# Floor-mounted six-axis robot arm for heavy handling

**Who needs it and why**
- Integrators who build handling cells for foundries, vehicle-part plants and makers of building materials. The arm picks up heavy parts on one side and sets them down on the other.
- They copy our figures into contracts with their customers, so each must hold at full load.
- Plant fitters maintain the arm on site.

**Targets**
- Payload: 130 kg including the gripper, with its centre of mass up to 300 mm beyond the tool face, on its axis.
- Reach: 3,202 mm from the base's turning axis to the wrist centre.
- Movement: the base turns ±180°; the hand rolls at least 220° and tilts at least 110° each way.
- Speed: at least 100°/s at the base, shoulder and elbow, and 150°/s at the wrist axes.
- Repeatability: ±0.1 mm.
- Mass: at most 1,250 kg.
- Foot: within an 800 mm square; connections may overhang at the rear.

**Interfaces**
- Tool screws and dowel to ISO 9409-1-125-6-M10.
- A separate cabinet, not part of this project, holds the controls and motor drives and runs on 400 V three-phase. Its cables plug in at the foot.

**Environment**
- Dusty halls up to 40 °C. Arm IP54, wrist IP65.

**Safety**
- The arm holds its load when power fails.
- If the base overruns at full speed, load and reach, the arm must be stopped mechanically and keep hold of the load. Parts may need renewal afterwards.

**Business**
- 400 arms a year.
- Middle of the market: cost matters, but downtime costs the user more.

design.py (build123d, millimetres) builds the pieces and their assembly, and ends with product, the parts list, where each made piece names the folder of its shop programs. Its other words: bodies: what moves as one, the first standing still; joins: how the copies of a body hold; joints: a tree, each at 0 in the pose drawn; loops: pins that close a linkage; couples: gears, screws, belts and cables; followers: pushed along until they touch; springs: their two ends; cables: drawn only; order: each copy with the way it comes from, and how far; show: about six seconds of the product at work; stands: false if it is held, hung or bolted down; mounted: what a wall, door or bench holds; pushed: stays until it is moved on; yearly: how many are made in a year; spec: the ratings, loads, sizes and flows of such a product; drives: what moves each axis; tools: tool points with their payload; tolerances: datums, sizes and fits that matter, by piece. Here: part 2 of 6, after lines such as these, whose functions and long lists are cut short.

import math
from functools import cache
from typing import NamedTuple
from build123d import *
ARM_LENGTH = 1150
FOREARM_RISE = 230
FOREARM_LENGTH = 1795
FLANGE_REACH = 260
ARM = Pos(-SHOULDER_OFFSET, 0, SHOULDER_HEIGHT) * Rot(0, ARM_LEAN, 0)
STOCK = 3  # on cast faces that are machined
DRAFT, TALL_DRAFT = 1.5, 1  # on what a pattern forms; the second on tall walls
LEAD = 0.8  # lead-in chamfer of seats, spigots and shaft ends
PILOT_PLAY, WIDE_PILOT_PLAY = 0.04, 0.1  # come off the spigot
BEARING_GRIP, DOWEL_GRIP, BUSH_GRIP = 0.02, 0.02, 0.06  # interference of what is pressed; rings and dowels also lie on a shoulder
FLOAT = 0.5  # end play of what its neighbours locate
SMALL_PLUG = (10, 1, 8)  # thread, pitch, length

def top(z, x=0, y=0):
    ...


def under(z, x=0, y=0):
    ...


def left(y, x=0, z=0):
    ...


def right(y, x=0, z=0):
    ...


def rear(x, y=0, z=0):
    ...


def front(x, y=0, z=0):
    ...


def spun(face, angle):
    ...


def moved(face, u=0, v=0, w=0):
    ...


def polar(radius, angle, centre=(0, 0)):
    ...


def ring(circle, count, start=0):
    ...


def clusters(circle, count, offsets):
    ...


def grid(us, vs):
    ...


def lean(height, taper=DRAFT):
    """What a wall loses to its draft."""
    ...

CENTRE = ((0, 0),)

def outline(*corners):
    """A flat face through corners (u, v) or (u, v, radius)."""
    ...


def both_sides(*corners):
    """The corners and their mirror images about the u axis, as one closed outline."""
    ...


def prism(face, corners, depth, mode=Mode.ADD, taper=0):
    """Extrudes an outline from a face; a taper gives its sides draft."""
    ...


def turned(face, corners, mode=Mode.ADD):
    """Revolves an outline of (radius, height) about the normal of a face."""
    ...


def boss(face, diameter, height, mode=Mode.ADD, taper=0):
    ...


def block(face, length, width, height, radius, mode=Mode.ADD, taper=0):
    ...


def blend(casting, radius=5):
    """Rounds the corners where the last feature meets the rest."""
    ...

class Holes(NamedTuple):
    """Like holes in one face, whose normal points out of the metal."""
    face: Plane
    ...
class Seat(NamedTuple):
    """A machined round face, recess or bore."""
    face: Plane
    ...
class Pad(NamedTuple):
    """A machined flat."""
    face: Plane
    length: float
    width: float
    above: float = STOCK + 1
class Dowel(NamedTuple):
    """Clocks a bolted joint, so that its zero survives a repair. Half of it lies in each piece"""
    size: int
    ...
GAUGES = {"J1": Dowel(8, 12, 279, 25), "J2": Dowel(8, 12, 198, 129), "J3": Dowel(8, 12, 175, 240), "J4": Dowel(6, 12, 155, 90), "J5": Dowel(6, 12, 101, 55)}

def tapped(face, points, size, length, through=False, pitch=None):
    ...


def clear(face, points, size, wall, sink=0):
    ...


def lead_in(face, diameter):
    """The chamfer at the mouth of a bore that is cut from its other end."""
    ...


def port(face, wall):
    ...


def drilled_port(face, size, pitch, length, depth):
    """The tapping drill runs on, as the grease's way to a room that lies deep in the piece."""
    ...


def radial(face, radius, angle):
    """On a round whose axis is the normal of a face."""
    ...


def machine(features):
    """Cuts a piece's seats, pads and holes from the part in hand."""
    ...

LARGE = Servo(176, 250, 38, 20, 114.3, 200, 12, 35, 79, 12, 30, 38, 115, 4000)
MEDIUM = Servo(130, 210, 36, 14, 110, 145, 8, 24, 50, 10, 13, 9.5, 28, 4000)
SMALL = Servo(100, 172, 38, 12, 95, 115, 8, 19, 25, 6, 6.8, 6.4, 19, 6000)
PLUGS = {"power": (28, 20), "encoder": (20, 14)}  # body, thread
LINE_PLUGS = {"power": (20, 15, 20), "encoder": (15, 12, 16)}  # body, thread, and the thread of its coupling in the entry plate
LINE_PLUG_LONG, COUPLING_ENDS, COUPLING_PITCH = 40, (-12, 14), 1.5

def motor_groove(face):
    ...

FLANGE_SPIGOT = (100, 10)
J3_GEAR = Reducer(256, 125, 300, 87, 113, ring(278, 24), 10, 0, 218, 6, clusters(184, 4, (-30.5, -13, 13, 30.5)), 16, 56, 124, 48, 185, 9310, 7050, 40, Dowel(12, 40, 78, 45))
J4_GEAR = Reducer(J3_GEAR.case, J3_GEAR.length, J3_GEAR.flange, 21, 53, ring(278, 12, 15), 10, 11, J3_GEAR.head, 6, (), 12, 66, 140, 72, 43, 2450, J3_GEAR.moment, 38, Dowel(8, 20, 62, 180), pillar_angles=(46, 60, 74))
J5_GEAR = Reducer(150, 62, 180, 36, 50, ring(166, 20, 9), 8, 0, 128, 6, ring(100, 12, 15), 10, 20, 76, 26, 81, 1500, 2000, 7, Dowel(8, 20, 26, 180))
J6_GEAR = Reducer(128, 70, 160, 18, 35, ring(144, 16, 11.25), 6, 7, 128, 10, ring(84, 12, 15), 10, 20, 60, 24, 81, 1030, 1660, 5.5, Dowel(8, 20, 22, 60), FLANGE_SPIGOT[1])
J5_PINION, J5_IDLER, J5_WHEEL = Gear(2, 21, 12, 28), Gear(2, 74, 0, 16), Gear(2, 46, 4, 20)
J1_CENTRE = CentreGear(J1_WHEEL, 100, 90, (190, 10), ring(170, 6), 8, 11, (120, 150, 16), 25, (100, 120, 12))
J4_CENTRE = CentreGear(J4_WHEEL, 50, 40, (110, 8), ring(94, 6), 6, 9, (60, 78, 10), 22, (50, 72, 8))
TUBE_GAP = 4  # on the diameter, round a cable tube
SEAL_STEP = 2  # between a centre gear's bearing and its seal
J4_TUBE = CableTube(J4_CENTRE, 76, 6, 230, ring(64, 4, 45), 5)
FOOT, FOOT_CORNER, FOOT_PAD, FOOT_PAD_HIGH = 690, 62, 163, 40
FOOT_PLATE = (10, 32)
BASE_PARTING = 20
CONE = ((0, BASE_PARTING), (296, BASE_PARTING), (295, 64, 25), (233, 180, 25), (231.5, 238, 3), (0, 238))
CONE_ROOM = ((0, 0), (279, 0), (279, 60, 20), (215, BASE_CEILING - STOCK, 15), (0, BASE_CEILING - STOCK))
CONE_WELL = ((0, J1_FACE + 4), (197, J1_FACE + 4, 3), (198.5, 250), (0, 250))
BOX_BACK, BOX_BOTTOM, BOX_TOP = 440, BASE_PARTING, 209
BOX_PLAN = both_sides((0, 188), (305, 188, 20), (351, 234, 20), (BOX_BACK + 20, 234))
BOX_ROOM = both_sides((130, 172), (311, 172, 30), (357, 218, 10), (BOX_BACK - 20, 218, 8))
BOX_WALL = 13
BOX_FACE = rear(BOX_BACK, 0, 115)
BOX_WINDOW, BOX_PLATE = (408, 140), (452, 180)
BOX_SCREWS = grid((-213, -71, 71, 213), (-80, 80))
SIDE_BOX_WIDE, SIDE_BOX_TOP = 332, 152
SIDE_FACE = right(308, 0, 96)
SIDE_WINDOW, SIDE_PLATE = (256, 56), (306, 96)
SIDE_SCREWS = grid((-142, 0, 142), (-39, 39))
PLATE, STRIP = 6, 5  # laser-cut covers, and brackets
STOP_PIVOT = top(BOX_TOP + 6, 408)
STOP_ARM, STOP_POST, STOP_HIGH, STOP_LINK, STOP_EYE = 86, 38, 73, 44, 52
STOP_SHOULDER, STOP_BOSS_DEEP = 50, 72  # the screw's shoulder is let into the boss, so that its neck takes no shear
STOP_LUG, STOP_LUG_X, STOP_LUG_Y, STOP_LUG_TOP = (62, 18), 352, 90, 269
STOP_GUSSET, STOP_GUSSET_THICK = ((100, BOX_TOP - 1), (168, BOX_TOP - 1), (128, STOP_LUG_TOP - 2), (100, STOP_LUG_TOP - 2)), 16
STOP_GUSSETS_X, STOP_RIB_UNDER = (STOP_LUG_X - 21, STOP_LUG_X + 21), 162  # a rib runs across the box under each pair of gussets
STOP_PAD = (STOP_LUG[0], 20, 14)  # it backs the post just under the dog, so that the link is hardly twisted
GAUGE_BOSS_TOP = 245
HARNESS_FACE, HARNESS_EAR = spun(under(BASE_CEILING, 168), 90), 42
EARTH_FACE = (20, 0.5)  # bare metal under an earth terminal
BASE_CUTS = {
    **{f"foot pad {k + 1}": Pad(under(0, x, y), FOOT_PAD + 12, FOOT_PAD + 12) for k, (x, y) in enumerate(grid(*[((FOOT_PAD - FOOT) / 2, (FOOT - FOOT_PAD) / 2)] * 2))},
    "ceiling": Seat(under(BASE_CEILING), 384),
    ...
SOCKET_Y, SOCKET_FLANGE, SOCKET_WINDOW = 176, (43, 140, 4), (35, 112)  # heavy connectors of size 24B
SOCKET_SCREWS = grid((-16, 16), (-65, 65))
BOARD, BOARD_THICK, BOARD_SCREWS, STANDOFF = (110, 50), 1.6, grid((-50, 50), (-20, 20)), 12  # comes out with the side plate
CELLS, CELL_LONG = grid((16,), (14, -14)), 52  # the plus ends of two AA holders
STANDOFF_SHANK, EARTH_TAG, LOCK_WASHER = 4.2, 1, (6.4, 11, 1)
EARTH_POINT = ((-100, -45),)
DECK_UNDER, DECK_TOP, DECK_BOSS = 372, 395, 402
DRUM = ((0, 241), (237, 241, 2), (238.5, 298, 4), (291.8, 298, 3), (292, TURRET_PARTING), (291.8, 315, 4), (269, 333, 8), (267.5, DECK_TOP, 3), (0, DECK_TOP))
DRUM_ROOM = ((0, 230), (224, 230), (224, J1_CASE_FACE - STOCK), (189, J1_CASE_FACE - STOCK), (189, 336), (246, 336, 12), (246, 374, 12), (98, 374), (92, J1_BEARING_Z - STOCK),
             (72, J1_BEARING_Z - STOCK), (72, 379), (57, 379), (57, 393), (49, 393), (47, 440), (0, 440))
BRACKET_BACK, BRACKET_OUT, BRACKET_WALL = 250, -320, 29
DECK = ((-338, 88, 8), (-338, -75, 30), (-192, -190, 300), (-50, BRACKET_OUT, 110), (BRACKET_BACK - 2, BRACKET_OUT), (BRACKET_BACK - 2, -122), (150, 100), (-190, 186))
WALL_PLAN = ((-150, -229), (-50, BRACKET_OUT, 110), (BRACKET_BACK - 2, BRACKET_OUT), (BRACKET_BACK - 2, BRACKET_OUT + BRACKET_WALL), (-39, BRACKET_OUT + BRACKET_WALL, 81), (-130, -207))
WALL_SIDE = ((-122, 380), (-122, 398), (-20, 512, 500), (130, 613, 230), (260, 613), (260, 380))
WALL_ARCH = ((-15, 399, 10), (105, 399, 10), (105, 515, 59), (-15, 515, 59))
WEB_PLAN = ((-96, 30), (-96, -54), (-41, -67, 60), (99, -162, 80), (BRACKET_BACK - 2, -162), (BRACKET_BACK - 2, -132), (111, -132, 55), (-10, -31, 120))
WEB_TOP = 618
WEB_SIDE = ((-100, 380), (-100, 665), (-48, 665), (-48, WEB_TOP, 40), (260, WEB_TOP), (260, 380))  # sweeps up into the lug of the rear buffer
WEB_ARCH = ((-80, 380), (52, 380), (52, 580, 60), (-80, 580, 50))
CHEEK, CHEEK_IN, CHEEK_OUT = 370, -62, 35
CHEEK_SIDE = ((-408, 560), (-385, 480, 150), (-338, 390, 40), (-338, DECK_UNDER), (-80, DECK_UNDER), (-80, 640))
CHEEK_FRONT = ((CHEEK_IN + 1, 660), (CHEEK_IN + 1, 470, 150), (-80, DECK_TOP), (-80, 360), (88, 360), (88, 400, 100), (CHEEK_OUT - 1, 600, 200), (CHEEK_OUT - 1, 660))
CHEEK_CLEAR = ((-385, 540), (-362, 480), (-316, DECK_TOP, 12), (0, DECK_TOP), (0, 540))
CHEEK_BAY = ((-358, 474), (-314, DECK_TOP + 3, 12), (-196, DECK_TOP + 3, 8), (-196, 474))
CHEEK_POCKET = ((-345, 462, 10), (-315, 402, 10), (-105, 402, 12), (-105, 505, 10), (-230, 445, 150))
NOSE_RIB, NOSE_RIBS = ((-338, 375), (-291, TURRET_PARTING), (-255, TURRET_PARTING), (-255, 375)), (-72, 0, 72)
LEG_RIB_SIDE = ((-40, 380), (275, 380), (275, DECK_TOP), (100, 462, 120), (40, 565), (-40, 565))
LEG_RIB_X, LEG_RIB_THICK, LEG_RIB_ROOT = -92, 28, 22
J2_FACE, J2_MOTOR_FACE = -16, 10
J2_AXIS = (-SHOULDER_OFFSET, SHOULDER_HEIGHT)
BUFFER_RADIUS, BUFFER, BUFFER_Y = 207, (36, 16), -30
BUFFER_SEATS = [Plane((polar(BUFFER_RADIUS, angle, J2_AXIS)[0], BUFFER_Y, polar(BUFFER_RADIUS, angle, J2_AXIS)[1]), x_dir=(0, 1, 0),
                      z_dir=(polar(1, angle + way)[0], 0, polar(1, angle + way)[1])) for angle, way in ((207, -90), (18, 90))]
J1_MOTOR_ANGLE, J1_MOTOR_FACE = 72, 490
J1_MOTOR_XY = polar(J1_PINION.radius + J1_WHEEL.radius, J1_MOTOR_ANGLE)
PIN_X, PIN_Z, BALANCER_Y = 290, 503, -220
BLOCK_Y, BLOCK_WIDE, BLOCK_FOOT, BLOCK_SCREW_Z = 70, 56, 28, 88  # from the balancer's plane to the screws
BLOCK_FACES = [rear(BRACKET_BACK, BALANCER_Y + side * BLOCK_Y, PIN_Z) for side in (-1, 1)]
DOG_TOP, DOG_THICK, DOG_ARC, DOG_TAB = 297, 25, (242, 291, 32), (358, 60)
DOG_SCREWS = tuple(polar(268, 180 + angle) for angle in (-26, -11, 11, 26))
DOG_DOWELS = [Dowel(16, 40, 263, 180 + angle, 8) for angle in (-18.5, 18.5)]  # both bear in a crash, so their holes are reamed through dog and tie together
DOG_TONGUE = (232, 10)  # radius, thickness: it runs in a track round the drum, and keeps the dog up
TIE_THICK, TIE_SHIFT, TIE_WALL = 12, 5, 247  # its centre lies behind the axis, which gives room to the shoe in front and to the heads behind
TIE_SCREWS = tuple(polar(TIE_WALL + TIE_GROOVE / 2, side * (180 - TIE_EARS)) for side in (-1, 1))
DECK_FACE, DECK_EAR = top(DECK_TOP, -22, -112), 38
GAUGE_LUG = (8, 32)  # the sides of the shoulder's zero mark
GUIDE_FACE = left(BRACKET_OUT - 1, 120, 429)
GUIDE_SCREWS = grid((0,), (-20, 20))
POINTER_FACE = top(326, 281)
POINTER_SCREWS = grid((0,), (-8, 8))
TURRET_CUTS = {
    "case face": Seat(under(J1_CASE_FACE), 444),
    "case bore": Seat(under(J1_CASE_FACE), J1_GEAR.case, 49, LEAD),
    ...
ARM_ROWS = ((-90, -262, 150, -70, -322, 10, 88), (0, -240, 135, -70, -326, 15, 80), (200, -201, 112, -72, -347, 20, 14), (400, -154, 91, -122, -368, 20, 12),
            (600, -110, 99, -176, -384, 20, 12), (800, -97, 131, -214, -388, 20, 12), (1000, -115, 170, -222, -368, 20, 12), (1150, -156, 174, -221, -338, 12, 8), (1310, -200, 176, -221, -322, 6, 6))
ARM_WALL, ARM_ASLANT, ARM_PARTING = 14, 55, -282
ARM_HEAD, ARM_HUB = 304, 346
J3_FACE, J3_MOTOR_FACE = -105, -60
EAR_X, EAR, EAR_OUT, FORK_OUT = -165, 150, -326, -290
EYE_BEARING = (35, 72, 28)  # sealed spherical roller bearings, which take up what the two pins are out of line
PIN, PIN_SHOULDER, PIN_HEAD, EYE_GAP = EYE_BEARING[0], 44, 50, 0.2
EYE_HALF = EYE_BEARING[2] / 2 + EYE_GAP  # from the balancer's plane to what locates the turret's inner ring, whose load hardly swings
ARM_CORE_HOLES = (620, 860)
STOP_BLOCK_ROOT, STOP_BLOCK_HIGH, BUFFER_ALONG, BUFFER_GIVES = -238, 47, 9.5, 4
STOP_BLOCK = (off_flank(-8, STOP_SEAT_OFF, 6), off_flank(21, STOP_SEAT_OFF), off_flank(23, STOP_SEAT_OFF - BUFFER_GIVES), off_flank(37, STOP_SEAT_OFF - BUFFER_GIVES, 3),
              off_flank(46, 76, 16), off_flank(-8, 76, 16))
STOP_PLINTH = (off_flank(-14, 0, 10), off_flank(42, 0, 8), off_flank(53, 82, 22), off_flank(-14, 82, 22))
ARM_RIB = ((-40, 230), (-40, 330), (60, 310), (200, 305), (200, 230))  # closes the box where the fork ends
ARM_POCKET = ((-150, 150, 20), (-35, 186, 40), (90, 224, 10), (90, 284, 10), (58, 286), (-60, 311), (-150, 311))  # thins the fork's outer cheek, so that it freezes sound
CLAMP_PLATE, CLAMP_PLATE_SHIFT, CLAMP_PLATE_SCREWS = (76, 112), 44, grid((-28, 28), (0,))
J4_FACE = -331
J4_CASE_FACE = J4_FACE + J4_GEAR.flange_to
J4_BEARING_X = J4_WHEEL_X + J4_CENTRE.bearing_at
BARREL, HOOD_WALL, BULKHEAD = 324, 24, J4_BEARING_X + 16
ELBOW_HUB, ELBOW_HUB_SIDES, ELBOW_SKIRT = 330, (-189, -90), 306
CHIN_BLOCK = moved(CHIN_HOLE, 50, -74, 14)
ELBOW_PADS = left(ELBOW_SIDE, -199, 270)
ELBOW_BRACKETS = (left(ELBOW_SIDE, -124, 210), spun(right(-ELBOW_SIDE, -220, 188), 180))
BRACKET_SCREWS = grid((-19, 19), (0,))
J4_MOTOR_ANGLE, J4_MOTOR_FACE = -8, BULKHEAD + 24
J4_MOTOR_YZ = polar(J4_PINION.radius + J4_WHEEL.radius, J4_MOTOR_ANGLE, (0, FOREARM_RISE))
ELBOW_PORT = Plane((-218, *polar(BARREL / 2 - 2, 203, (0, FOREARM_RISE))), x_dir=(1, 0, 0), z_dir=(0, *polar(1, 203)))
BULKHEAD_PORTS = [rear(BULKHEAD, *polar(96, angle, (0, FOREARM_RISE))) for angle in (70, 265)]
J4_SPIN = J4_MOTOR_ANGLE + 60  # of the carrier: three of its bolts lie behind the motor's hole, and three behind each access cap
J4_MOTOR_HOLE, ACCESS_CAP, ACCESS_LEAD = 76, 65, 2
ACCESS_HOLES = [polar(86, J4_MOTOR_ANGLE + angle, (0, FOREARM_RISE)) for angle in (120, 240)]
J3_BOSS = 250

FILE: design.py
J3_PORT = radial(left(J3_MOTOR_FACE - 13), J3_BOSS / 2 - 1, 0)  # into the room in front of the motor, between two screws
ELBOW_MARK, ELBOW_MARK_SIZE = moved(spun(left(ELBOW_HUB_SIDES[0] + 2), GAUGES["J3"].angle), 170), (32, 30, 38)
ELBOW_MARK_END = Plane(ELBOW_MARK.from_local_coords((ELBOW_MARK_SIZE[0] / 2 - lean(ELBOW_MARK_SIZE[2] / 2, TALL_DRAFT), 0, -ELBOW_MARK_SIZE[2] / 2)), x_dir=ELBOW_MARK.y_dir, z_dir=ELBOW_MARK.x_dir)
ELBOW_CUTS = {
    "J3 carrier seat": Seat(left(J3_FACE - 4), J3_GEAR.head, 4, LEAD),
    "J3 motor face": Seat(right(J3_MOTOR_FACE), 256),
    "J3 motor pilot": Seat(left(J3_FACE), LARGE.spigot, J3_MOTOR_FACE - J3_FACE + 1),
    "J3 motor lead-in": lead_in(right(J3_MOTOR_FACE), LARGE.spigot),
    "J3 motor groove": motor_groove(right(J3_MOTOR_FACE)),
    "J4 case face": Seat(front(J4_CASE_FACE, 0, FOREARM_RISE), 460),
    "J4 case bore": Seat(front(J4_CASE_FACE, 0, FOREARM_RISE), J4_GEAR.case, 53, LEAD),
    "bearing boss": Seat(front(J4_BEARING_X, 0, FOREARM_RISE), 120),
    "bearing seat": Seat(front(J4_BEARING_X, 0, FOREARM_RISE), J4_CENTRE.bearing[1] + PILOT_PLAY, J4_CENTRE.bearing[2] + FLOAT, LEAD),
    "seal seat": Seat(front(J4_BEARING_X, 0, FOREARM_RISE), J4_CENTRE.seal[1], J4_CENTRE.bearing[2] + SEAL_STEP + J4_CENTRE.seal[2]),
    "tube passage": Seat(front(J4_BEARING_X, 0, FOREARM_RISE), J4_CENTRE.tube + TUBE_GAP, 26),
    **{f"access hole {k + 1}": Seat(front(J4_BEARING_X, *place), ACCESS_CAP, BULKHEAD - J4_BEARING_X + 1, above=8) for k, place in enumerate(ACCESS_HOLES)},
    "J4 motor face": Pad(rear(J4_MOTOR_FACE, *J4_MOTOR_YZ), 140, 140),
    "J4 motor pilot": Seat(rear(J4_MOTOR_FACE, *J4_MOTOR_YZ), MEDIUM.spigot, 5, LEAD),
    "accessory pads": Pad(ELBOW_PADS, 76, 76),
    "left bracket pad": Pad(ELBOW_BRACKETS[0], 72, 40),
    "right bracket pad": Pad(ELBOW_BRACKETS[1], 72, 40),
    "J3 carrier holes": clear(right(J3_MOTOR_FACE), J3_GEAR.carrier_points, 16, 46, sink=18),
    "J3 carrier dowel": J3_GEAR.dowel.slot(left(J3_FACE), hand=-1),
    "J3 motor threads": tapped(right(J3_MOTOR_FACE), LARGE.points, 12, 46, through=True),
    "J4 case threads": tapped(front(J4_CASE_FACE, 0, FOREARM_RISE), J4_GEAR.case_points, 10, 22),
    "J4 motor threads": tapped(rear(J4_MOTOR_FACE, *J4_MOTOR_YZ), MEDIUM.points, 8, 18),
    "accessory threads": tapped(ELBOW_PADS, grid((-19, 19), (-20, 20)), 6, 10),
    "left bracket threads": tapped(ELBOW_BRACKETS[0], BRACKET_SCREWS, 8, 14),
    "right bracket threads": tapped(ELBOW_BRACKETS[1], BRACKET_SCREWS, 8, 14),
    "J3 gauge hole": GAUGES["J3"].hole(left(ELBOW_MARK.origin.Y), ELBOW_MARK_SIZE[2] + 1),
    "J4 gauge hole": GAUGES["J4"].hole(front(J4_CASE_FACE, 0, FOREARM_RISE), hand=-1),
    "mark threads": tapped(ELBOW_MARK_END, grid((-8,), (-10, 10)), 4, 8),
    "chin threads": tapped(CHIN_BLOCK, grid((-14, 0, 14), (0,)), 5, 8),
    "grease port": port(ELBOW_PORT, 32),
    "J3 grease way": drilled_port(J3_PORT, *SMALL_PLUG, (J3_BOSS - LARGE.spigot) / 2 + 1),
    **{f"bulkhead port {k + 1}": port(face, 18) for k, face in enumerate(BULKHEAD_PORTS)},
}

# ---------------------------------------------------------------- forearm
TUBE_ROOT, TUBE_TIP = -371, -1379
ROOT_PILOT, TIP_PILOT, PILOT_DEEP = 220, 232, 4
TUBE_OUTSIDE = ((113, TUBE_ROOT + STOCK - 1), (113, -379, 2), (96, -398, 22), (96, -762, 150), (86, -802, 150), (86, -1300, 70), (120, -1344, 25), (120, TUBE_TIP - STOCK + 1))
TUBE_INSIDE = ((78, TUBE_ROOT + 20), (78, -402, 8), (87, -418, 20), (87, -760, 150), (77, -800, 150), (77, -1350, 12), (92, -1367, 4), (92, TUBE_TIP - 20))
ROOT_SCREWS = clusters(182, 3, [J4_MOTOR_ANGLE + angle for angle in (30, 50, 70, 90)])  # between the carrier's bolts
CHEEK_SCREWS, WRIST_SCREWS = (clusters(212, 4, (-20, 0, 20))[part] for part in (slice(3), slice(3, None)))  # the three behind the wrist's cheek go in from the forearm
WRIST_GRIP, WRIST_WASHER, WASHER_ROOM = 24, (10.5, 20, 2), 89  # the washers lie on milled faces, which reach this near to the axis
INSERT, INSERT_TAP, INSERT_SUNK = (10, 20), (12, 1.5), 0.5  # steel wire inserts for M10, 20 long; their tapped hole, EG M10, is drawn as the nearly equal M12x1.5
ROOT_DOWEL, TIP_DOWEL = Dowel(8, 20, 91, -J4_MOTOR_ANGLE - 40), Dowel(8, 20, 106, 45)
HATCH_FACE = left(-110, -584)
HATCH, HATCH_WINDOW, HATCH_THICK = (190, 98), (150, 62), 2
HATCH_SCREWS = grid((-30, 30), (-40, 40)) + grid((-85, 85), (0,))
TIP_HATCH_FACE = right(WASHER_ROOM, -1218)  # a second hatch, on the right, through which the wrist is plugged in
TOP_BOSSES, TOP_BOSS_Z = (-1248, -848), 98
LOW_BOSS_X, LOW_BOSS_Y, LOW_BOSS_Z = -1170, 51, -88
FOREARM_CUTS = {
    "hatch face": Pad(HATCH_FACE, 220, 130),
    "washer seat": Pad(right(WASHER_ROOM, TUBE_TIP + WRIST_GRIP + 120), 240, 120, 35),  # and the face of the second hatch
    "cheek holes": clear(front(TUBE_TIP), CHEEK_SCREWS, 10, WRIST_GRIP + 1),
    "root threads": tapped(rear(TUBE_ROOT), ROOT_SCREWS, INSERT_TAP[0], INSERT[1] + 1, pitch=INSERT_TAP[1]),
    "wrist threads": tapped(front(TUBE_TIP), WRIST_SCREWS, INSERT_TAP[0], INSERT[1] + 1, pitch=INSERT_TAP[1]),
    "root dowel": ROOT_DOWEL.hole(rear(TUBE_ROOT), hand=-1),
    "tip dowel": TIP_DOWEL.seat(front(TUBE_TIP)),
    "hatch threads": tapped(HATCH_FACE, HATCH_SCREWS, 4, 10),
    "tip hatch threads": tapped(TIP_HATCH_FACE, HATCH_SCREWS, 4, 10),
    "top accessory threads": tapped(top(TOP_BOSS_Z), grid(TOP_BOSSES, (0,)), 8, 12),
    "low accessory threads": tapped(under(LOW_BOSS_Z, LOW_BOSS_X), grid((0,), (-LOW_BOSS_Y, LOW_BOSS_Y)), 10, 14),
}
ADAPTER_RIM = ((131, -327), (135, -329), (135, -335), (139, -335), (140, -336), (140, -356), (139, -357), (135, -357), (135, -366), (133, -368), (118, -368), (118, -374), (117, -375))
MARK_FACE = top(138, -346)
MARK, MARK_CORNER, MARK_SCREWS = (22, 40, 25), 3, grid((0,), (-11, 11))
# Grease that is pumped in at the elbow passes the fourth reducer's discs to the carrier's bore. A shallow well and two drillings lead it, and the air, out between two screws.
ADAPTER_WELL, J4_WAY_RADIUS, J4_PORT_ANGLE = (110, 3), 50, J4_MOTOR_ANGLE + 40
J4_PORT_RADIUS = ADAPTER_RIM[4][0] - 0.5
J4_PORT = radial(rear(MARK_FACE.origin.X), J4_PORT_RADIUS, J4_PORT_ANGLE)  # on the right
ADAPTER_CUTS = {
    "mark flat": Pad(MARK_FACE, 44, 70),
    "carrier threads": tapped(spun(rear(J4_FACE), J4_SPIN), J4_GEAR.pillars, J4_GEAR.carrier_screw, 27),
    "tube threads": tapped(front(TUBE_ROOT), J4_TUBE.points, J4_TUBE.screw, 16),
    "forearm holes": clear(rear(J4_FACE), ROOT_SCREWS, 10, 41, sink=11),
    "carrier dowel": J4_GEAR.dowel.slot(spun(rear(J4_FACE), J4_SPIN), hand=-1),
    "forearm dowel": ROOT_DOWEL.seat(front(TUBE_ROOT)),
    "mark threads": tapped(MARK_FACE, MARK_SCREWS, 5, 13),
    "J4 grease way": drilled_port(J4_PORT, *SMALL_PLUG, J4_PORT_RADIUS - J4_WAY_RADIUS),
    "J4 grease inlet": Holes(rear(J4_FACE), (polar(J4_WAY_RADIUS, J4_PORT_ANGLE),), 8, J4_FACE - J4_PORT.origin.X - 1),
}

# ---------------------------------------------------------------- wrist body
WRIST_SEAT, WRIST_FLANGE = FOREARM_LENGTH + TUBE_TIP, 240
WRIST_FLANGE_FRONT = WRIST_SEAT - WRIST_GRIP
WRIST_SQUARE, WRIST_WALL = 176, 8
WRIST_CORNERS = ((130, 8), (210, 8), (280, 9), (315, 22), (350, 36), (394, 38))  # along the body, radius of its corners
WRIST_NOSE = both_sides((133, 53, 14), (185, 108), (420, 108))
J5_FACE = 80
J5_CASE_FACE = J5_FACE + J5_GEAR.flange_from
CHEEK_INNER, COVER_FACE, COVER_OUTER, COVER_INNER = 98, 143, 178, 172
WRIST_CHEEK = both_sides((-109, 115, 108), (323, 89, 53))
# Two ribs under the cheek start flush with the reducer's boss, and sweep round into the body's nose.
CHEEK_BOSS_FACE = CHEEK_INNER - 8
CHEEK_RIB_SIDE = ((55, CHEEK_INNER + 2), (55, CHEEK_BOSS_FACE), (95, CHEEK_BOSS_FACE, 60), (127, 78, 25), (150, 36), (150, CHEEK_INNER + 2))
CHEEK_RIB_Z, CHEEK_RIB_THICK, CHEEK_RIB_ROOT = 50, 22, 5
COVER_PLAN = both_sides((-108, 114, 107), (292, 89, 50))
COVER_ROOM = both_sides((-92, 97, 91), (276, 76, 36))
COVER_SCREWS = both_sides((-100, 0), (-50, 86.5), (40, 96), (130, 91), (220, 86), (284, 30))
COVER_DOWELS = (Dowel(6, 16, 100, 148), Dowel(6, 16, 196, -27))  # hold the input bearing on the reducer's axis
IDLER_X = J5_WHEEL.radius + J5_IDLER.radius
J5_MOTOR_X = IDLER_X + J5_IDLER.radius + J5_PINION.radius
MOTOR_PLATE, MOTOR_PLATE_THICK, MOTOR_PLATE_SHIFT = (120, 138), 8, 3
MOTOR_PLATE_SCREWS = grid((-28, 22), (-61, 61))
MOTOR_PLATE_DOWELS = (Dowel(6, 16, 61, 90), Dowel(6, 16, 61, 270))  # set the pinion's centre distance: their holes and the slot are cut in one set-up with the axle's seat, and with the motor's pilot
J5_MOTOR_FACE = COVER_FACE - MOTOR_PLATE_THICK
IDLER_BEARING, INPUT_BEARING, IDLER_COLLAR = (17, 40, 12), (17, 30, 7), 5  # 6203 and 6903
AXLE_WASHER = (24, 2)
OUTLET_FACE = left(-90)
OUTLET = both_sides((250, 60, 5), (316, 60, 8), (357, 18, 6))
OUTLET_SCREWS = both_sides((259, 53), (312, 53), (349, 14))
OUTLET_GLAND, OUTLET_CLAMP = 322, 262
GLAND_THREAD, GLAND_PITCH, GLAND_BORE_SIZE, GLAND_HIGH, GLAND_NOSE = 20, 1.5, 15, 24, 36
WRIST_PORTS, PORT_WALL = (right(COVER_OUTER, 60, 55), right(COVER_OUTER, 235, -42)), 12
ENTRY_PLATE, ENTRY_THICK, ENTRY_SCREWS = 180, STRIP, ring(166, 4, 45)  # shuts the wrist off from the forearm, and carries the couplings of its leads
WRIST_MARK = top(110, 408)

WRIST_CUTS = {
    "flange face": Seat(rear(WRIST_SEAT + PILOT_DEEP), 320),
    "flange pilot": Seat(rear(WRIST_SEAT + PILOT_DEEP), TIP_PILOT, PILOT_DEEP, LEAD),
    "cover face": Pad(right(COVER_FACE, 107), 456, 250),
    "case recess": Seat(right(COVER_FACE), J5_GEAR.flange + 2, COVER_FACE - J5_CASE_FACE),
    "case bore": Seat(right(J5_CASE_FACE), J5_GEAR.case, 28, LEAD),
    "motor plate recess": Pad(right(J5_MOTOR_FACE, J5_MOTOR_X + MOTOR_PLATE_SHIFT), MOTOR_PLATE[0] + 1, MOTOR_PLATE[1] + 1, 12),
    "axle seat": Seat(right(COVER_FACE, IDLER_X), IDLER_BEARING[0], 7, 0.5),
    "outlet face": Pad(moved(OUTLET_FACE, 304), 130, 140),
    **{f"{side} washer seat": Pad(face(way * WASHER_ROOM, WRIST_FLANGE_FRONT - 15), 30, 190, 35) for side, face, way in (("left", left, -1), ("upper", top, 1), ("lower", under, -1))},
    "flange holes": clear(rear(WRIST_SEAT), WRIST_SCREWS, 10, WRIST_GRIP + STOCK + 1),
    "flange threads": tapped(rear(WRIST_SEAT), CHEEK_SCREWS, INSERT_TAP[0], WRIST_GRIP + STOCK + 1, through=True, pitch=INSERT_TAP[1]),
    "flange dowel": TIP_DOWEL.slot(rear(WRIST_SEAT), hand=-1),
    "entry plate threads": tapped(rear(WRIST_SEAT), ENTRY_SCREWS, 4, 11),
    "case threads": tapped(right(J5_CASE_FACE), J5_GEAR.case_points, 8, 18),
    "axle thread": tapped(right(COVER_FACE - 7, IDLER_X), CENTRE, 8, 19),
    "motor plate threads": tapped(right(J5_MOTOR_FACE, J5_MOTOR_X + MOTOR_PLATE_SHIFT), MOTOR_PLATE_SCREWS, 6, 14),
    **{f"plate dowel {k + 1}": dowel.seat(right(J5_MOTOR_FACE, J5_MOTOR_X)) for k, dowel in enumerate(MOTOR_PLATE_DOWELS)},
    "cover threads": tapped(right(COVER_FACE), COVER_SCREWS, 5, 15),
    **{f"cover dowel {k + 1}": dowel.seat(right(COVER_FACE)) for k, dowel in enumerate(COVER_DOWELS)},
    "gauge hole": GAUGES["J5"].hole(left(CHEEK_INNER)),
    "mark thread": tapped(front(WRIST_MARK.origin.X - 11, 0, 138), CENTRE, 8, 10),
    "outlet threads": tapped(OUTLET_FACE, OUTLET_SCREWS, 4, 10),
    "accessory threads": tapped(under(-93, 319, -16), grid((0,), (-9, 9)), 4, 7),
}
COVER_DOWEL_HOLE = COVER_DOWELS[0].hole(left(COVER_FACE), hand=-1)  # the dowel next to the bearing locates the cover, and the far one clocks it
COVER_CUTS = {
    "joint face": Pad(left(COVER_FACE, 91), 420, 240),
    "bearing boss": Seat(left(COVER_INNER - INPUT_BEARING[2]), 54),
    "bearing seat": Seat(left(COVER_INNER - INPUT_BEARING[2]), INPUT_BEARING[1] - BEARING_GRIP, INPUT_BEARING[2], 0.5),
    "bearing relief": Seat(left(COVER_INNER - INPUT_BEARING[2]), 25, INPUT_BEARING[2] + 1),
    "dowel hole": COVER_DOWEL_HOLE,
    "dowel slot": COVER_DOWELS[1].slot(left(COVER_FACE), hand=-1, locator=COVER_DOWEL_HOLE.points[0]),
    "screw holes": clear(right(COVER_OUTER), COVER_SCREWS, 5, 36, sink=18),
    **{f"grease port {k + 1}": port(face, PORT_WALL + 1) for k, face in enumerate(WRIST_PORTS)},
}

# ---------------------------------------------------------------- tilt housing and tool flange
J6_FACE, J6_MOTOR_FACE = -240, -94
J6_CASE_FACE = J6_FACE + J6_GEAR.flange_to
TILT_BARREL, TILT_DISC, CRADLE, CRADLE_FLOOR = 160, 170, 156, 62
TILT_CORNERS = ((-168, 152, 74), (-150, 156, 66), (-120, CRADLE, 46), (-60, CRADLE, 30), (10, CRADLE, 12))  # along the housing, its square, its corners
CRADLE_ROOM = both_sides((-138, 62, 45), (120, 62))
CRADLE_RAKE = ((-138, -100), (-128, -72), (20, CRADLE_FLOOR), (140, CRADLE_FLOOR), (140, -100))
TILT_BORE = ((0, J6_CASE_FACE - 10), (J6_GEAR.case / 2 - STOCK, J6_CASE_FACE - 10), (J6_GEAR.case / 2 - STOCK, -166, 2), (45, -150, 10), (45, J6_MOTOR_FACE + 10), (0, J6_MOTOR_FACE + 10))
TILT_BRACKET_FACE = left(-80, -150)
TILT_BRACKET_SCREWS = grid((0,), (-21, 0, 21))
TILT_LUG, TILT_LUG_THICK = right(J5_FACE + 2), 16  # carries the gauge hole
TILT_PORTS = [Plane((-156, *polar(84, angle)), x_dir=(1, 0, 0), z_dir=(0, *polar(1, angle))) for angle in (-30, 30)]
J5_PORT = radial(left((CRADLE_FLOOR + J5_FACE) / 2), TILT_DISC / 2 - 0.5, 90)  # leads between two screws to the bore of the fifth carrier
TILT_CUTS = {
    "J6 case face": Seat(front(J6_CASE_FACE), 184),
    "J6 case bore": Seat(front(J6_CASE_FACE), J6_GEAR.case, 37, LEAD),
    "J6 motor face": Pad(rear(J6_MOTOR_FACE), 112, 112),
    "J6 motor pilot": Seat(front(J6_MOTOR_FACE - 66), SMALL.spigot, 67),
    "J6 motor lead-in": lead_in(rear(J6_MOTOR_FACE), SMALL.spigot),
    "disc face": Seat(right(J5_FACE + 4), TILT_DISC + 4),
    "J5 carrier seat": Seat(right(J5_FACE + 4), J5_GEAR.head, 4, LEAD),
    "bracket pad": Pad(TILT_BRACKET_FACE, 30, 70),
    "J6 case threads": tapped(front(J6_CASE_FACE), J6_GEAR.case_points, 6, 12),
    "J6 motor threads": tapped(rear(J6_MOTOR_FACE), SMALL.points, 8, 16),
    "J5 carrier holes": clear(left(CRADLE_FLOOR), J5_GEAR.carrier_points, J5_GEAR.carrier_screw, 19, sink=4),
    "J5 carrier dowel": J5_GEAR.dowel.slot(right(J5_FACE), 19, -1),
    "gauge hole": GAUGES["J5"].hole(TILT_LUG, TILT_LUG_THICK + 1, -1),
    "accessory threads": tapped(spun(under(-CRADLE / 2, -60, 6), -42), grid((-25, 0, 25), (0,)), 4, 8),
    "bracket threads": tapped(TILT_BRACKET_FACE, TILT_BRACKET_SCREWS, 5, 12),
    **{f"grease port {k + 1}": port(face, 40) for k, face in enumerate(TILT_PORTS)},
    "J5 grease well": Seat(right(J5_FACE), J5_GEAR.bore, 12),
    "J5 grease way": drilled_port(J5_PORT, *SMALL_PLUG, (TILT_DISC - J5_GEAR.bore) / 2 + 2),
}
FLANGE, FLANGE_RECESS, FLANGE_BOSS = 160, (106, 5), (40, 28)
FLANGE_COVER = 2  # the floor of the recess is a cover over the flange's screws
FLANGE_FLOOR = front(FLANGE_RECESS[1] + FLANGE_COVER - FLANGE_REACH)
FLANGE_NOTCH = left(-75, -248)
J6_PORT, FLANGE_WELL = moved(FLANGE_FLOOR, -14), (30, 2)  # under the cover; a shallow well leads to it from the bore of the sixth carrier
FLANGE_CUTS = {  # threads and dowel hole of ISO 9409-1-125-6-M10
    "notch": Pad(FLANGE_NOTCH, 50, 20, 8),
    "tool threads": tapped(front(-FLANGE_REACH), ring(125, 6, 30), 10, 21, through=True),
    "dowel hole": Holes(front(-FLANGE_REACH), (polar(62.5, 120),), 10, 21, True, reamed=True),
    "screw holes": clear(FLANGE_FLOOR, J6_GEAR.carrier_points, J6_GEAR.carrier_screw, 24, sink=10.5),
    "cover thread": tapped(FLANGE_FLOOR, CENTRE, 6, 10),
    "carrier dowel": J6_GEAR.dowel.slot(rear(J6_FACE + FLANGE_SPIGOT[1]), hand=-1),
    "notch thread": tapped(FLANGE_NOTCH, CENTRE, 5, 11),
    "grease well": Seat(rear(J6_FACE + FLANGE_SPIGOT[1]), *FLANGE_WELL),
    "J6 grease way": drilled_port(J6_PORT, *SMALL_PLUG, 24),
}

# ---------------------------------------------------------------- balancer
# A nitrogen spring. Charged to 100 bar at its longest and 20 C, it pushes with 20 kN. At its shortest the gas has 0.71 of its room: 144 bar and 28 kN at rest,
#   180 bar after a stroke at full speed, and 200 bar and 39 kN after such a stroke at 45 C. It is rated for 275 bar, where its disc bursts, and proved at 400.
# It holds 40 cm3 of oil, which lies on the gland and wets the seals; the groove between the two rod seals is filled too.
# Gas passes the piston, which only guides the rod and keeps it in. The threads of head, gland and rod get thread locker.
GAS_WORKING, GAS_RATED = 200, 275  # bar
ARM_PIN_AT = (ARM * Pos(EAR_X, BALANCER_Y, 0)).position
TURRET_PIN_AT = Vector(PIN_X, BALANCER_Y, PIN_Z)
BALANCER_SPAN = (TURRET_PIN_AT - ARM_PIN_AT).length
BALANCER = Plane(ARM_PIN_AT, x_dir=(0, 1, 0), z_dir=TURRET_PIN_AT - ARM_PIN_AT).location
ROD_END = BALANCER * Pos(0, 0, BALANCER_SPAN) * Rot(180, 0, 0)
CYLINDER, CYLINDER_BORE, CYLINDER_ENDS = 90, 70, (95, 395)
CYLINDER_THREAD, THREAD_PITCH, THREAD_LONG, RELIEF = 76, 2, 22, 4.15
LAND, SPIGOT_LONG = 72, 40  # each end is sealed behind its thread
O_RING, O_RING_GROOVE, O_RING_AT, BACK_UP = (67, 3), (67.2, 6), 32.5, 1.5  # a back-up ring lies behind each O-ring
COLLAR, COLLAR_LONG, CUFF = 98, 30, (70, 10)
ROD, ROD_ENDS = 50, (100, 380)  # from the turret's pin
ROD_THREAD, ROD_PITCH, ROD_STUD, ROD_RELIEF = 24, 3, 27, (19.5, 6)
PISTON_THREAD, PISTON_RELIEF = 42, (39, 6)
ROD_BORE = (32, 245)  # the hollow rod holds more gas
PISTON_LONG, PISTON_PLAY, GUIDE_BAND = 28, 1, (67, CYLINDER_BORE, 15)
EYE_FLATS, EYE_SHANK, EYE_SHOULDER = 60, 60, (66, 3)
ROD_BUSH, ROD_SEAL, WIPER, OIL_GROOVE = (50, 60, 30), (50, 60, 7), (50, 58, 5), (56, 4.15)
VALVE_FACE = Plane((0, -43, 78), x_dir=(1, 0, 0), z_dir=(0, -1, 0))
GAS_ROOM, GAS_FLOOR, VALVE_SEAL = 50, 70, (10.7, 16, 1.5)  # the hollow head holds more gas, and so flattens the force
VALVE_BLOCK = (28, 28, 20)
BELLOWS_FOLDS, BELLOWS = 17, (68, 86)
BEAD = (3.15, 2)  # each cuff of the bellows has a bead, which lies in a groove this wide and deep
EYE_FACE = rear(EYE_BEARING[2] / 2)
EYE_CUTS = {
    "near flat": Pad(EYE_FACE, 2 * EYE_FLATS, 2 * EYE_FLATS, CYLINDER / 2),
    "far flat": Pad(front(-EYE_BEARING[2] / 2 - EYE_SHOULDER[1]), 2 * EYE_FLATS, 2 * EYE_FLATS, CYLINDER / 2),
    "shoulder bore": Seat(EYE_FACE, EYE_SHOULDER[0], EYE_BEARING[2] + EYE_SHOULDER[1] + 1),
    "bearing seat": Seat(EYE_FACE, EYE_BEARING[1] - BEARING_GRIP, EYE_BEARING[2], LEAD),
}
HEAD_CUTS = {
    **EYE_CUTS,
    "valve face": Seat(VALVE_FACE, 20),
    "valve port": Holes(VALVE_FACE, CENTRE, 9, 22, thread=10, pitch=1, thread_length=13),
}
# The gland is tightened with a pin spanner, against the head's flats; the rod is held by two flats, which lie under the bellows and never reach the seals.
GLAND_CUTS = {"spanner holes": Holes(top(CYLINDER_ENDS[1] + COLLAR_LONG), ring(84, 4, 45), 8, 12)}
ROD_FLATS, ROD_FLATS_AT, ROD_FLATS_LONG = 41, ROD_ENDS[0] + 15, 20
ROD_CUTS = {f"{side} flat": Pad(face(way * ROD_FLATS / 2, 0, ROD_FLATS_AT), ROD + 20, ROD_FLATS_LONG, 6) for side, face, way in (("near", rear, 1), ("far", front, -1))}
PISTON_CUTS = {"gas holes": Holes(top(ROD_ENDS[1] + PISTON_LONG), ring(55, 2), 5, PISTON_LONG + 1, True)}
BLOCK_SIDE = both_sides((0, 106), (BLOCK_FOOT, 106), (BLOCK_FOOT, 70, 3), (106, 0, 26))
BLOCK_OUT, BLOCK_BODY, BLOCK_IN, BLOCK_BORE_DEEP = -BLOCK_WIDE / 2, 45, BLOCK_Y - EYE_HALF, 45
BLOCK_PARTING = BLOCK_OUT + 3
BLOCK_CUTS = {
    "foot": Pad(front(0, (BLOCK_OUT + BLOCK_BODY) / 2), 96, 230),
    "eye face": Seat(right(BLOCK_IN, PIN_X - BRACKET_BACK), 56),
    "pin bore": Seat(right(BLOCK_IN, PIN_X - BRACKET_BACK), PIN, BLOCK_BORE_DEEP, LEAD),
    "screw holes": clear(rear(BLOCK_FOOT), grid((0,), (-BLOCK_SCREW_Z, BLOCK_SCREW_Z)), 16, BLOCK_FOOT + 1, sink=2),
    "jacking threads": tapped(left(BLOCK_OUT, PIN_X - BRACKET_BACK), grid((0,), (-20, 20)), 10, 16),
    "centre thread": tapped(left(BLOCK_OUT, PIN_X - BRACKET_BACK), CENTRE, 6, 12),
}


# ---------------------------------------------------------------- conduits and their holders
class Clamp(NamedTuple):
    conduit: float
    high: float  # to the conduit's axis
    long: float
    ear: float  # to the screws
    ear_thick: float
    screw: int

    @property
    def points(self):
        return grid((-self.ear, self.ear), (0,))


WRIST_CONDUIT, SLEEVE = 18.5, 54  # the conduit's bore is 14.3
MAIN_CLAMP, WRIST_CLAMP, TILT_CLAMP = Clamp(42, 26, 30, 31, 11, 5), Clamp(WRIST_CONDUIT, GLAND_HIGH, 16, 18, 25, 4), Clamp(WRIST_CONDUIT, 14, 16, 18, 7, 4)
DECK_CLAMP = Clamp(SLEEVE, 50, 30, DECK_EAR, 11, 6)
HARNESS_CLAMP = Clamp(SLEEVE, 120, 30, HARNESS_EAR, 12, 6)
WRIST_LEADS = {"power": 6.5, "encoder": 5.5}
ENTRY_LANES = dict(zip(grid(("J5", "J6"), PLUGS), grid((5, -5), (-5, 5))))
COUPLINGS = {lead: (3 * y, 3 * z) for lead, (y, z) in ENTRY_LANES.items()}
FOREARM_COIL = (48, -930, -1238, 8)  # radius, from, to, quarter turns
WEAR_RING = (62, 44)


class Bracket(NamedTuple):
    """A bent strip. It runs along u from start; a positive bend turns toward the face's normal."""
    thick: float
    radius: float  # inside the bends
    wide: float
    start: float
    legs: tuple  # straight lengths
    bends: tuple  # degrees

    def pivot(self, angle):
        """Height of a bend's axis over the underside."""
        return self.thick + self.radius if angle > 0 else -self.radius

    @property
    def faces(self):
        """The underside of each leg, at its start."""
        faces = [moved(Plane.XY, self.start)]
        for leg, angle in zip(self.legs, self.bends):
            pivot = Axis(faces[-1].from_local_coords((leg, 0, self.pivot(angle))), (0, -1, 0))
            end = moved(faces[-1], leg)
            faces.append(Plane((end.origin - pivot.position).rotate(Axis((0, 0, 0), pivot.direction), angle) + pivot.position,
                               x_dir=end.x_dir.rotate(Axis((0, 0, 0), pivot.direction), angle), z_dir=end.z_dir.rotate(Axis((0, 0, 0), pivot.direction), angle)))
        return faces


GUIDE = Bracket(PLATE, 8, 72, -13, (54, 196), (28,))
GUIDE_CLAMP_AT, GUIDE_TONGUE = 116, (132, 58)  # from where it is narrower, and how wide
SHELF = Bracket(STRIP, STRIP, 72, -13, (40, 98), (90,))
SHELF_CLAMP_AT = 70
TILT_BRACKET = Bracket(STRIP, STRIP, 58, -8, (19, 40, 78), (90, -60))
TILT_CLAMP_AT, TILT_WINDOW = 66, (32, 28, 30)  # where along the leg, length, width
POINTER = Bracket(STRIP, STRIP, 28, -8, (51, 31), (-90,))
POINTER_TIP = 16


def bolted(bracket, points, size):
    """Clearance holes in a bracket's first leg."""
    return clear(top(bracket.thick), points, size, bracket.thick + 1)


def clamp_threads(bracket, clamp, at):
    return tapped(spun(moved(bracket.faces[-1], at, w=bracket.thick), 90), clamp.points, clamp.screw, bracket.thick + 1, through=True)


GUIDE_CUTS = {"screw holes": bolted(GUIDE, GUIDE_SCREWS, 8), "clamp threads": clamp_threads(GUIDE, MAIN_CLAMP, GUIDE_CLAMP_AT),
              "tie holes": clear(moved(GUIDE.faces[-1], w=GUIDE.thick), grid((15, 29), (-14, 14)), 4, GUIDE.thick + 1)}
SHELF_CUTS = {"screw holes": bolted(SHELF, [(v, u) for u, v in BRACKET_SCREWS], 8), "clamp threads": clamp_threads(SHELF, MAIN_CLAMP, SHELF_CLAMP_AT)}
TILT_BRACKET_CUTS = {"screw holes": bolted(TILT_BRACKET, TILT_BRACKET_SCREWS, 5), "clamp threads": clamp_threads(TILT_BRACKET, TILT_CLAMP, TILT_CLAMP_AT)}
POINTER_CUTS = {"screw holes": bolted(POINTER, POINTER_SCREWS, 5)}

# ---------------------------------------------------------------- flat plates, each lying on its own z = 0
CONNECTOR_PLATE_CUTS = {
    "screw holes": clear(top(PLATE), BOX_SCREWS, 6, PLATE + 1),
    "socket threads": tapped(top(PLATE), [(u + side * SOCKET_Y, v) for side in (-1, 1) for u, v in SOCKET_SCREWS], 4, PLATE + 1, through=True),
    "earth face": Seat(under(0, *EARTH_POINT[0]), *EARTH_FACE),
    "earth thread": tapped(top(PLATE), EARTH_POINT, 6, PLATE + 1, through=True),
}
SIDE_PLATE_CUTS = {"screw holes": clear(top(PLATE), SIDE_SCREWS, 6, PLATE + 1), "standoff holes": Holes(top(PLATE), BOARD_SCREWS, STANDOFF_SHANK, PLATE + 1, True)}
HATCH_CUTS = {"screw holes": clear(top(HATCH_THICK), HATCH_SCREWS, 4, HATCH_THICK + 1)}
ENTRY_CUTS = {
    "screw holes": clear(top(ENTRY_THICK), ENTRY_SCREWS, 4, ENTRY_THICK + 1),
    **{f"{kind} threads": tapped(top(ENTRY_THICK), [COUPLINGS[axis, kind] for axis in ("J5", "J6")], size, ENTRY_THICK + 1, True, COUPLING_PITCH) for kind, (_, _, size) in LINE_PLUGS.items()},
}
OUTLET_PLATE_CUTS = {
    "screw holes": clear(top(PLATE), OUTLET_SCREWS, 4, PLATE + 1),
    "clamp threads": tapped(spun(top(PLATE, OUTLET_CLAMP), 90), WRIST_CLAMP.points, WRIST_CLAMP.screw, PLATE + 1, through=True),
    "gland thread": tapped(top(PLATE, OUTLET_GLAND), CENTRE, GLAND_THREAD, PLATE + 1, through=True, pitch=GLAND_PITCH),
}
CLAMP_PLATE_CUTS = {
    "screw holes": clear(top(STRIP), CLAMP_PLATE_SCREWS, 6, STRIP + 1),
    "clamp threads": tapped(top(STRIP, 0, CLAMP_PLATE_SHIFT), MAIN_CLAMP.points, MAIN_CLAMP.screw, STRIP + 1, through=True),
}
MOTOR_PLATE_CUTS = {
    "motor pilot": Seat(under(0, -MOTOR_PLATE_SHIFT), SMALL.spigot, MOTOR_PLATE_THICK + 1, LEAD),
    "motor threads": tapped(under(0, -MOTOR_PLATE_SHIFT), SMALL.points, SMALL.screw, MOTOR_PLATE_THICK + 1, through=True),
    "dowel hole": MOTOR_PLATE_DOWELS[0].hole(under(0, -MOTOR_PLATE_SHIFT), MOTOR_PLATE_THICK + 1, -1),
    "dowel slot": MOTOR_PLATE_DOWELS[1].slot(under(0, -MOTOR_PLATE_SHIFT), MOTOR_PLATE_THICK + 1, -1),
    "screw holes": clear(top(MOTOR_PLATE_THICK), MOTOR_PLATE_SCREWS, 6, MOTOR_PLATE_THICK + 1),
}
DOG_CUTS = {
    "tongue": Seat(under(0), 2 * DOG_ARC[0], DOG_THICK - DOG_TONGUE[1]),
    "screw holes": clear(under(0), DOG_SCREWS, 12, DOG_THICK + 1, sink=1.5),
    **{f"dowel hole {k + 1}": dowel.hole(under(0), DOG_THICK + 1)._replace(drill=dowel.size - DOWEL_GRIP) for k, dowel in enumerate(DOG_DOWELS)},
}
TIE_CUTS = {
    "dog threads": tapped(under(0, -TIE_SHIFT), DOG_SCREWS, 12, TIE_THICK + 1, through=True),
    **{f"dowel hole {k + 1}": dowel.hole(under(0, -TIE_SHIFT), TIE_THICK + 1) for k, dowel in enumerate(DOG_DOWELS)},
    "screw holes": clear(under(0), TIE_SCREWS, 5, TIE_THICK + 1),
}
MARK_CUTS = {"screw holes": clear(top(MARK[2]), MARK_SCREWS, 5, MARK[2] + 1, sink=6), "gauge hole": GAUGES["J4"].hole(rear(MARK[0] / 2, 0, -MARK_FACE.origin.Z), MARK[0] + 1)}
BOARD_CUTS = {"screw holes": Holes(top(BOARD_THICK), BOARD_SCREWS, 3.2, BOARD_THICK + 1, True),
              "holder holes": Holes(top(BOARD_THICK), [(x - along, y + across) for x, y in CELLS for along, across in ((2.75, -6), (CELL_LONG - 2.75, 6))], 2.64, BOARD_THICK + 1, True)}


# ================================================================ castings
@cache
def base_rooms():
    """What the cores form"""
    with BuildPart() as box_room:
        prism(top(BOX_BOTTOM + BOX_WALL + 1), BOX_ROOM, BOX_TOP - BOX_BOTTOM - 2 * BOX_WALL - 1)
        turned(Plane.XY, CONE, Mode.SUBTRACT)
    with BuildPart() as rooms:
        turned(Plane.XY, CONE_ROOM)
        boss(Plane.XY, J1_CENTRE.tube - 2 * STOCK, CONE_WELL[0][1])
        add(box_room.part)
        block(moved(BOX_FACE, w=-30), *BOX_WINDOW, 40, 12)
        block(rear(150, 0, 102), 240, 120, 160, 20)
        block(right(120, 0, 90), SIDE_BOX_WIDE - 2 * BOX_WALL - 2, 96, SIDE_FACE.origin.Y - 142, 10)
        block(moved(SIDE_FACE, w=-30), *SIDE_WINDOW, 40, 10)
    return rooms.part


def foot(parting, pad_high, plate_high, rounding=0):
    """The plate and its four pads, on one side of the parting."""
    edge, inner = FOOT / 2, FOOT / 2 - FOOT_PAD
    with BuildPart() as half:
        for angle in range(0, 360, 90):
            prism(spun(parting, angle), ((inner, inner), (edge, inner), (edge, edge, FOOT_CORNER), (inner, edge)), pad_high, taper=DRAFT)
        if rounding:
            fillet(half.edges().group_by(Axis.Z)[-1], rounding)
        block(parting, FOOT - 2, FOOT - 2, plate_high, FOOT_CORNER, taper=DRAFT)
    add(half.part)


@cache
def base_casting():
    with BuildPart() as box:
        prism(top(BOX_BOTTOM), BOX_PLAN, BOX_TOP - BOX_BOTTOM, taper=TALL_DRAFT)
        split(bisect_by=rear(BOX_BACK + STOCK), keep=Keep.BOTTOM)
        fillet([edge for edge in box.edges().group_by(Axis.Z)[-1] if abs(edge.center().Y) > 1], 7)
    with BuildPart() as side_box:
        block(top(BASE_PARTING, 0, SIDE_FACE.origin.Y - 101), SIDE_BOX_WIDE, 200, SIDE_BOX_TOP - BASE_PARTING, 8, taper=TALL_DRAFT)
        fillet(side_box.edges().group_by(Axis.Z)[-1], 4)
    with BuildPart() as lugs:  # they catch the swing stop, each with two gussets
        for x in STOP_GUSSETS_X:
            block(top(BOX_TOP - 1, x), STOP_GUSSET_THICK + 1, 400, 70, 3, taper=DRAFT)
        prism(rear(STOP_LUG_X - 40), STOP_GUSSET, 80, Mode.INTERSECT)
        high, middle = STOP_LUG_TOP - BOX_TOP + 1, STOP_LUG_Y + STOP_LUG[1] / 2
        block(top(BOX_TOP - 1, STOP_LUG_X, middle - 1), STOP_LUG[0] + 14, STOP_LUG[1] + 2 + 2 * lean(high - STOP_PAD[1]), high, 4, taper=DRAFT)
        block(under(STOP_LUG_TOP, STOP_LUG_X, middle), 34, STOP_LUG[1], STOP_PAD[1] + 4, 2)  # a square seat for the pad's screw
        mirror(about=Plane.XZ)
    with BuildPart() as base:
        foot(top(BASE_PARTING), FOOT_PAD_HIGH - BASE_PARTING, FOOT_PLATE[1] - BASE_PARTING, 3)
        turned(Plane.XY, CONE)
        blend(base, 4)
        add(box.part)
        blend(base)
        add(side_box.part)
        blend(base)
        foot(under(BASE_PARTING), BASE_PARTING + STOCK, BASE_PARTING - FOOT_PLATE[0])
        block(moved(SIDE_FACE, w=-8), *SIDE_PLATE, 8 + STOCK, 8)
        add(lugs.part)
        blend(base, 3)
        turned(Plane.XY, CONE_WELL, Mode.SUBTRACT)
        add(base_rooms(), mode=Mode.SUBTRACT)
        for x in STOP_GUSSETS_X:
            prism(rear(x - STOP_GUSSET_THICK / 2), ((-196, BOX_TOP - 5), (-170, STOP_RIB_UNDER, 40), (170, STOP_RIB_UNDER, 40), (196, BOX_TOP - 5)), STOP_GUSSET_THICK)
        boss(moved(STOP_PIVOT, w=-STOP_BOSS_DEEP), STOP_EYE + 4, STOP_BOSS_DEEP + STOCK, taper=DRAFT)
        boss(top(BOX_TOP - 1, *polar(GAUGES["J1"].radius, GAUGES["J1"].angle)), 25, GAUGE_BOSS_TOP - BOX_TOP + 1, taper=DRAFT)
        blend(base)
    return base.part


def make_base():
    with BuildPart() as base:
        add(base_casting())
        machine(BASE_CUTS)
    return base.part

@cache
def gear_room():
    """What the turret's main core forms"""
    with BuildPart() as room:
        turned(Plane.XY, DRUM_ROOM)
        boss(top(360, *J1_MOTOR_XY), 100, 140)
    return room.part


@cache
def turret_casting():
    with BuildPart() as leg:  # carries the cheek, and spreads toward the deck
        prism(left(100), CHEEK_SIDE, 250)
        prism(rear(-450), CHEEK_FRONT, 400, Mode.INTERSECT)
        prism(left(CHEEK_IN + 2), CHEEK_CLEAR, 100, Mode.SUBTRACT)
        prism(left(-42), CHEEK_BAY, 30, Mode.SUBTRACT)
    with BuildPart() as wall:
        prism(top(DECK_UNDER), WALL_PLAN, 260, taper=TALL_DRAFT)
        prism(left(-200), WALL_SIDE, 130, Mode.INTERSECT)
        fillet([edge for edge in wall.edges(Select.NEW) if edge.center().Z > 420 and edge.length > 45 and abs((edge % 0.5).Z) < 0.99], 4)
        prism(left(-270), WALL_ARCH, 60, Mode.SUBTRACT)
        blend(wall, 3)
    with BuildPart() as web:
        prism(top(DECK_TOP - 2), WEB_PLAN, 300, taper=TALL_DRAFT)
        prism(left(40), WEB_SIDE, 240, Mode.INTERSECT)
        fillet(web.edges().filter_by_position(Axis.Z, WEB_TOP - 1, WEB_TOP + 1), 4)
        prism(left(40), WEB_ARCH, 240, Mode.SUBTRACT)
    with BuildPart() as rib:
        half, toe = LEG_RIB_THICK / 2, LEG_RIB_THICK / 2 + LEG_RIB_ROOT + 2
        prism(spun(left(280, LEG_RIB_X, DECK_TOP), 90), both_sides((-2, toe), (0, toe), (0, half, LEG_RIB_ROOT), (180, half - lean(180, TALL_DRAFT))), 330)
        prism(rear(LEG_RIB_X - 50), LEG_RIB_SIDE, 100, Mode.INTERSECT)
        boss(top(DECK_TOP - 2), 526, 180, Mode.INTERSECT, DRAFT)
    with BuildPart() as turret:
        turned(Plane.XY, DRUM)
        prism(top(DECK_UNDER), DECK, DECK_TOP - DECK_UNDER, taper=TALL_DRAFT)
        turned(Plane.XY, ((0, DECK_TOP - 1), (88, DECK_TOP - 1), (78, DECK_BOSS, 5), (0, DECK_BOSS)))
        blend(turret)
        add([leg.part, wall.part, web.part])
        prism(left(-22), CHEEK_POCKET, -130, Mode.SUBTRACT)
        add(rib.part)
        turned(right(CHEEK_IN, *J2_AXIS), ((0, 0), (CHEEK / 2 + 1, 0, 5), (CHEEK / 2 - 0.7, CHEEK_OUT - CHEEK_IN, 10), (0, CHEEK_OUT - CHEEK_IN)))
        for y in NOSE_RIBS:
            prism(left(y + 8), NOSE_RIB, 16)
        for face in BLOCK_FACES:
            block(top(DECK_UNDER, BRACKET_BACK - 20, face.origin.Y), 54, BLOCK_WIDE - 1, PIN_Z + 107 - DECK_UNDER, 6, taper=TALL_DRAFT)
        for seat, way in zip(BUFFER_SEATS, (1, -1)):
            lug = [(way * u, v) for u, v in ((-19, -2), (23, -2), (23, -32), (-10, -62), (-45, -75), (-45, -20))]
            prism(Plane(seat.from_local_coords((-28, 0, 0)), x_dir=seat.y_dir, z_dir=seat.x_dir), lug, 56)
            boss(moved(seat, w=-10), BUFFER[0], 10)
        block(moved(spun(right(GAUGE_LUG[0], *J2_AXIS), -GAUGES["J2"].angle), 190), 36, 26, GAUGE_LUG[1] - GAUGE_LUG[0], 4)  # zero mark of the shoulder
        blend(turret)
        boss(right(CHEEK_OUT - 5, -393, 530), 20, 38)  # for the vise
        block(moved(GUIDE_FACE, w=-4), 36, 68, 4 + STOCK, 6)
        block(moved(POINTER_FACE, -6, w=-20), 31, 35, 20 + STOCK, 4, taper=DRAFT)
        # pedestal of the first motor
        turned(top(DECK_UNDER + 4, *J1_MOTOR_XY), ((0, 0), (70, 0), (70, 70, 15), (86, 90), (0, 90)))
        blend(turret, 3)
        block(top(J1_MOTOR_FACE - 25, *J1_MOTOR_XY), LARGE.frame + 2, LARGE.frame + 2, 25 + STOCK, 14)
        blend(turret)
        add(gear_room(), mode=Mode.SUBTRACT)
        turned(left(J2_FACE - 4, *J2_AXIS), ((0, 60), (169.5, 60), (168, 0, 5), (50, 0), (50, -J2_MOTOR_FACE + J2_FACE - 4 - STOCK), (134, -J2_MOTOR_FACE + J2_FACE - 4 - STOCK, 5), (142, -80), (0, -80)), Mode.SUBTRACT)
    return turret.part


def make_turret():
    with BuildPart() as turret:
        add(turret_casting())
        machine(TURRET_CUTS)
    return turret.part


def flank_draft(y):
    """How far the arm's flanks lie inside their nominal outline."""
    return lean(abs(y - ARM_PARTING)) - 2


def arm_section(height, ahead, behind, inner, outer, bevel, front_bevel, wall=0):
    """Eight sides: the faces and their chamfers. Outside, the chamfers run on past the flanks, which the side outline then cuts."""
    past = 0 if wall else 22
    ahead, behind, inner, outer, bevel, rear_bevel = ahead + wall, behind - wall, inner - wall, outer + wall, bevel - wall / 2, 12 - wall / 2
    less = flank_draft(inner) if wall else 0
    return top(height) * outline((ahead + bevel, outer), (behind - bevel, outer), (behind + past, outer + bevel + past), (behind + past - less, inner - rear_bevel - past),
                                 (behind - rear_bevel - less, inner), (ahead + front_bevel + less, inner), (ahead - past + less, inner - front_bevel - past), (ahead - past, outer + bevel + past))


@cache
def arm_hollow():
    """What the long core forms"""
    with BuildPart() as hollow:
        loft([arm_section(*row, ARM_WALL).face() for row in ARM_ROWS[2:8]])
        prism(left(0), ((-300, 235), (300, 235), (300, 1075), (-300, 1075)), 500, Mode.INTERSECT)
        prism(left(0), ARM_RIB, 500, Mode.SUBTRACT)
        prism(left(-90), ((-176, 110, 6), (-168, 260), (84, 260), (92, 150, 6)), 46)
        for height, diameter in ((0, ARM_HUB - 6), (ARM_LENGTH, ARM_HEAD + 8)):
            boss(left(0, 0, height), diameter, 500, Mode.SUBTRACT)
        prism(left(FORK_OUT + 1), ARM_POCKET, 33)
        for height in ARM_CORE_HOLES:
            boss(right(-260, 6, height), 74, 130, taper=DRAFT)
    return hollow.part


def stop_block(side):
    with BuildPart() as buttress:
        prism(Plane.XY, STOP_PLINTH, ARM_ROWS[6][3] + 1 - STOP_BLOCK_ROOT, taper=TALL_DRAFT)
        prism(Plane.XY, STOP_BLOCK, STOP_BLOCK_HIGH, taper=TALL_DRAFT)
        blend(buttress)
        if side > 0:
            mirror(about=Plane.XZ, mode=Mode.REPLACE)
    return buttress.part
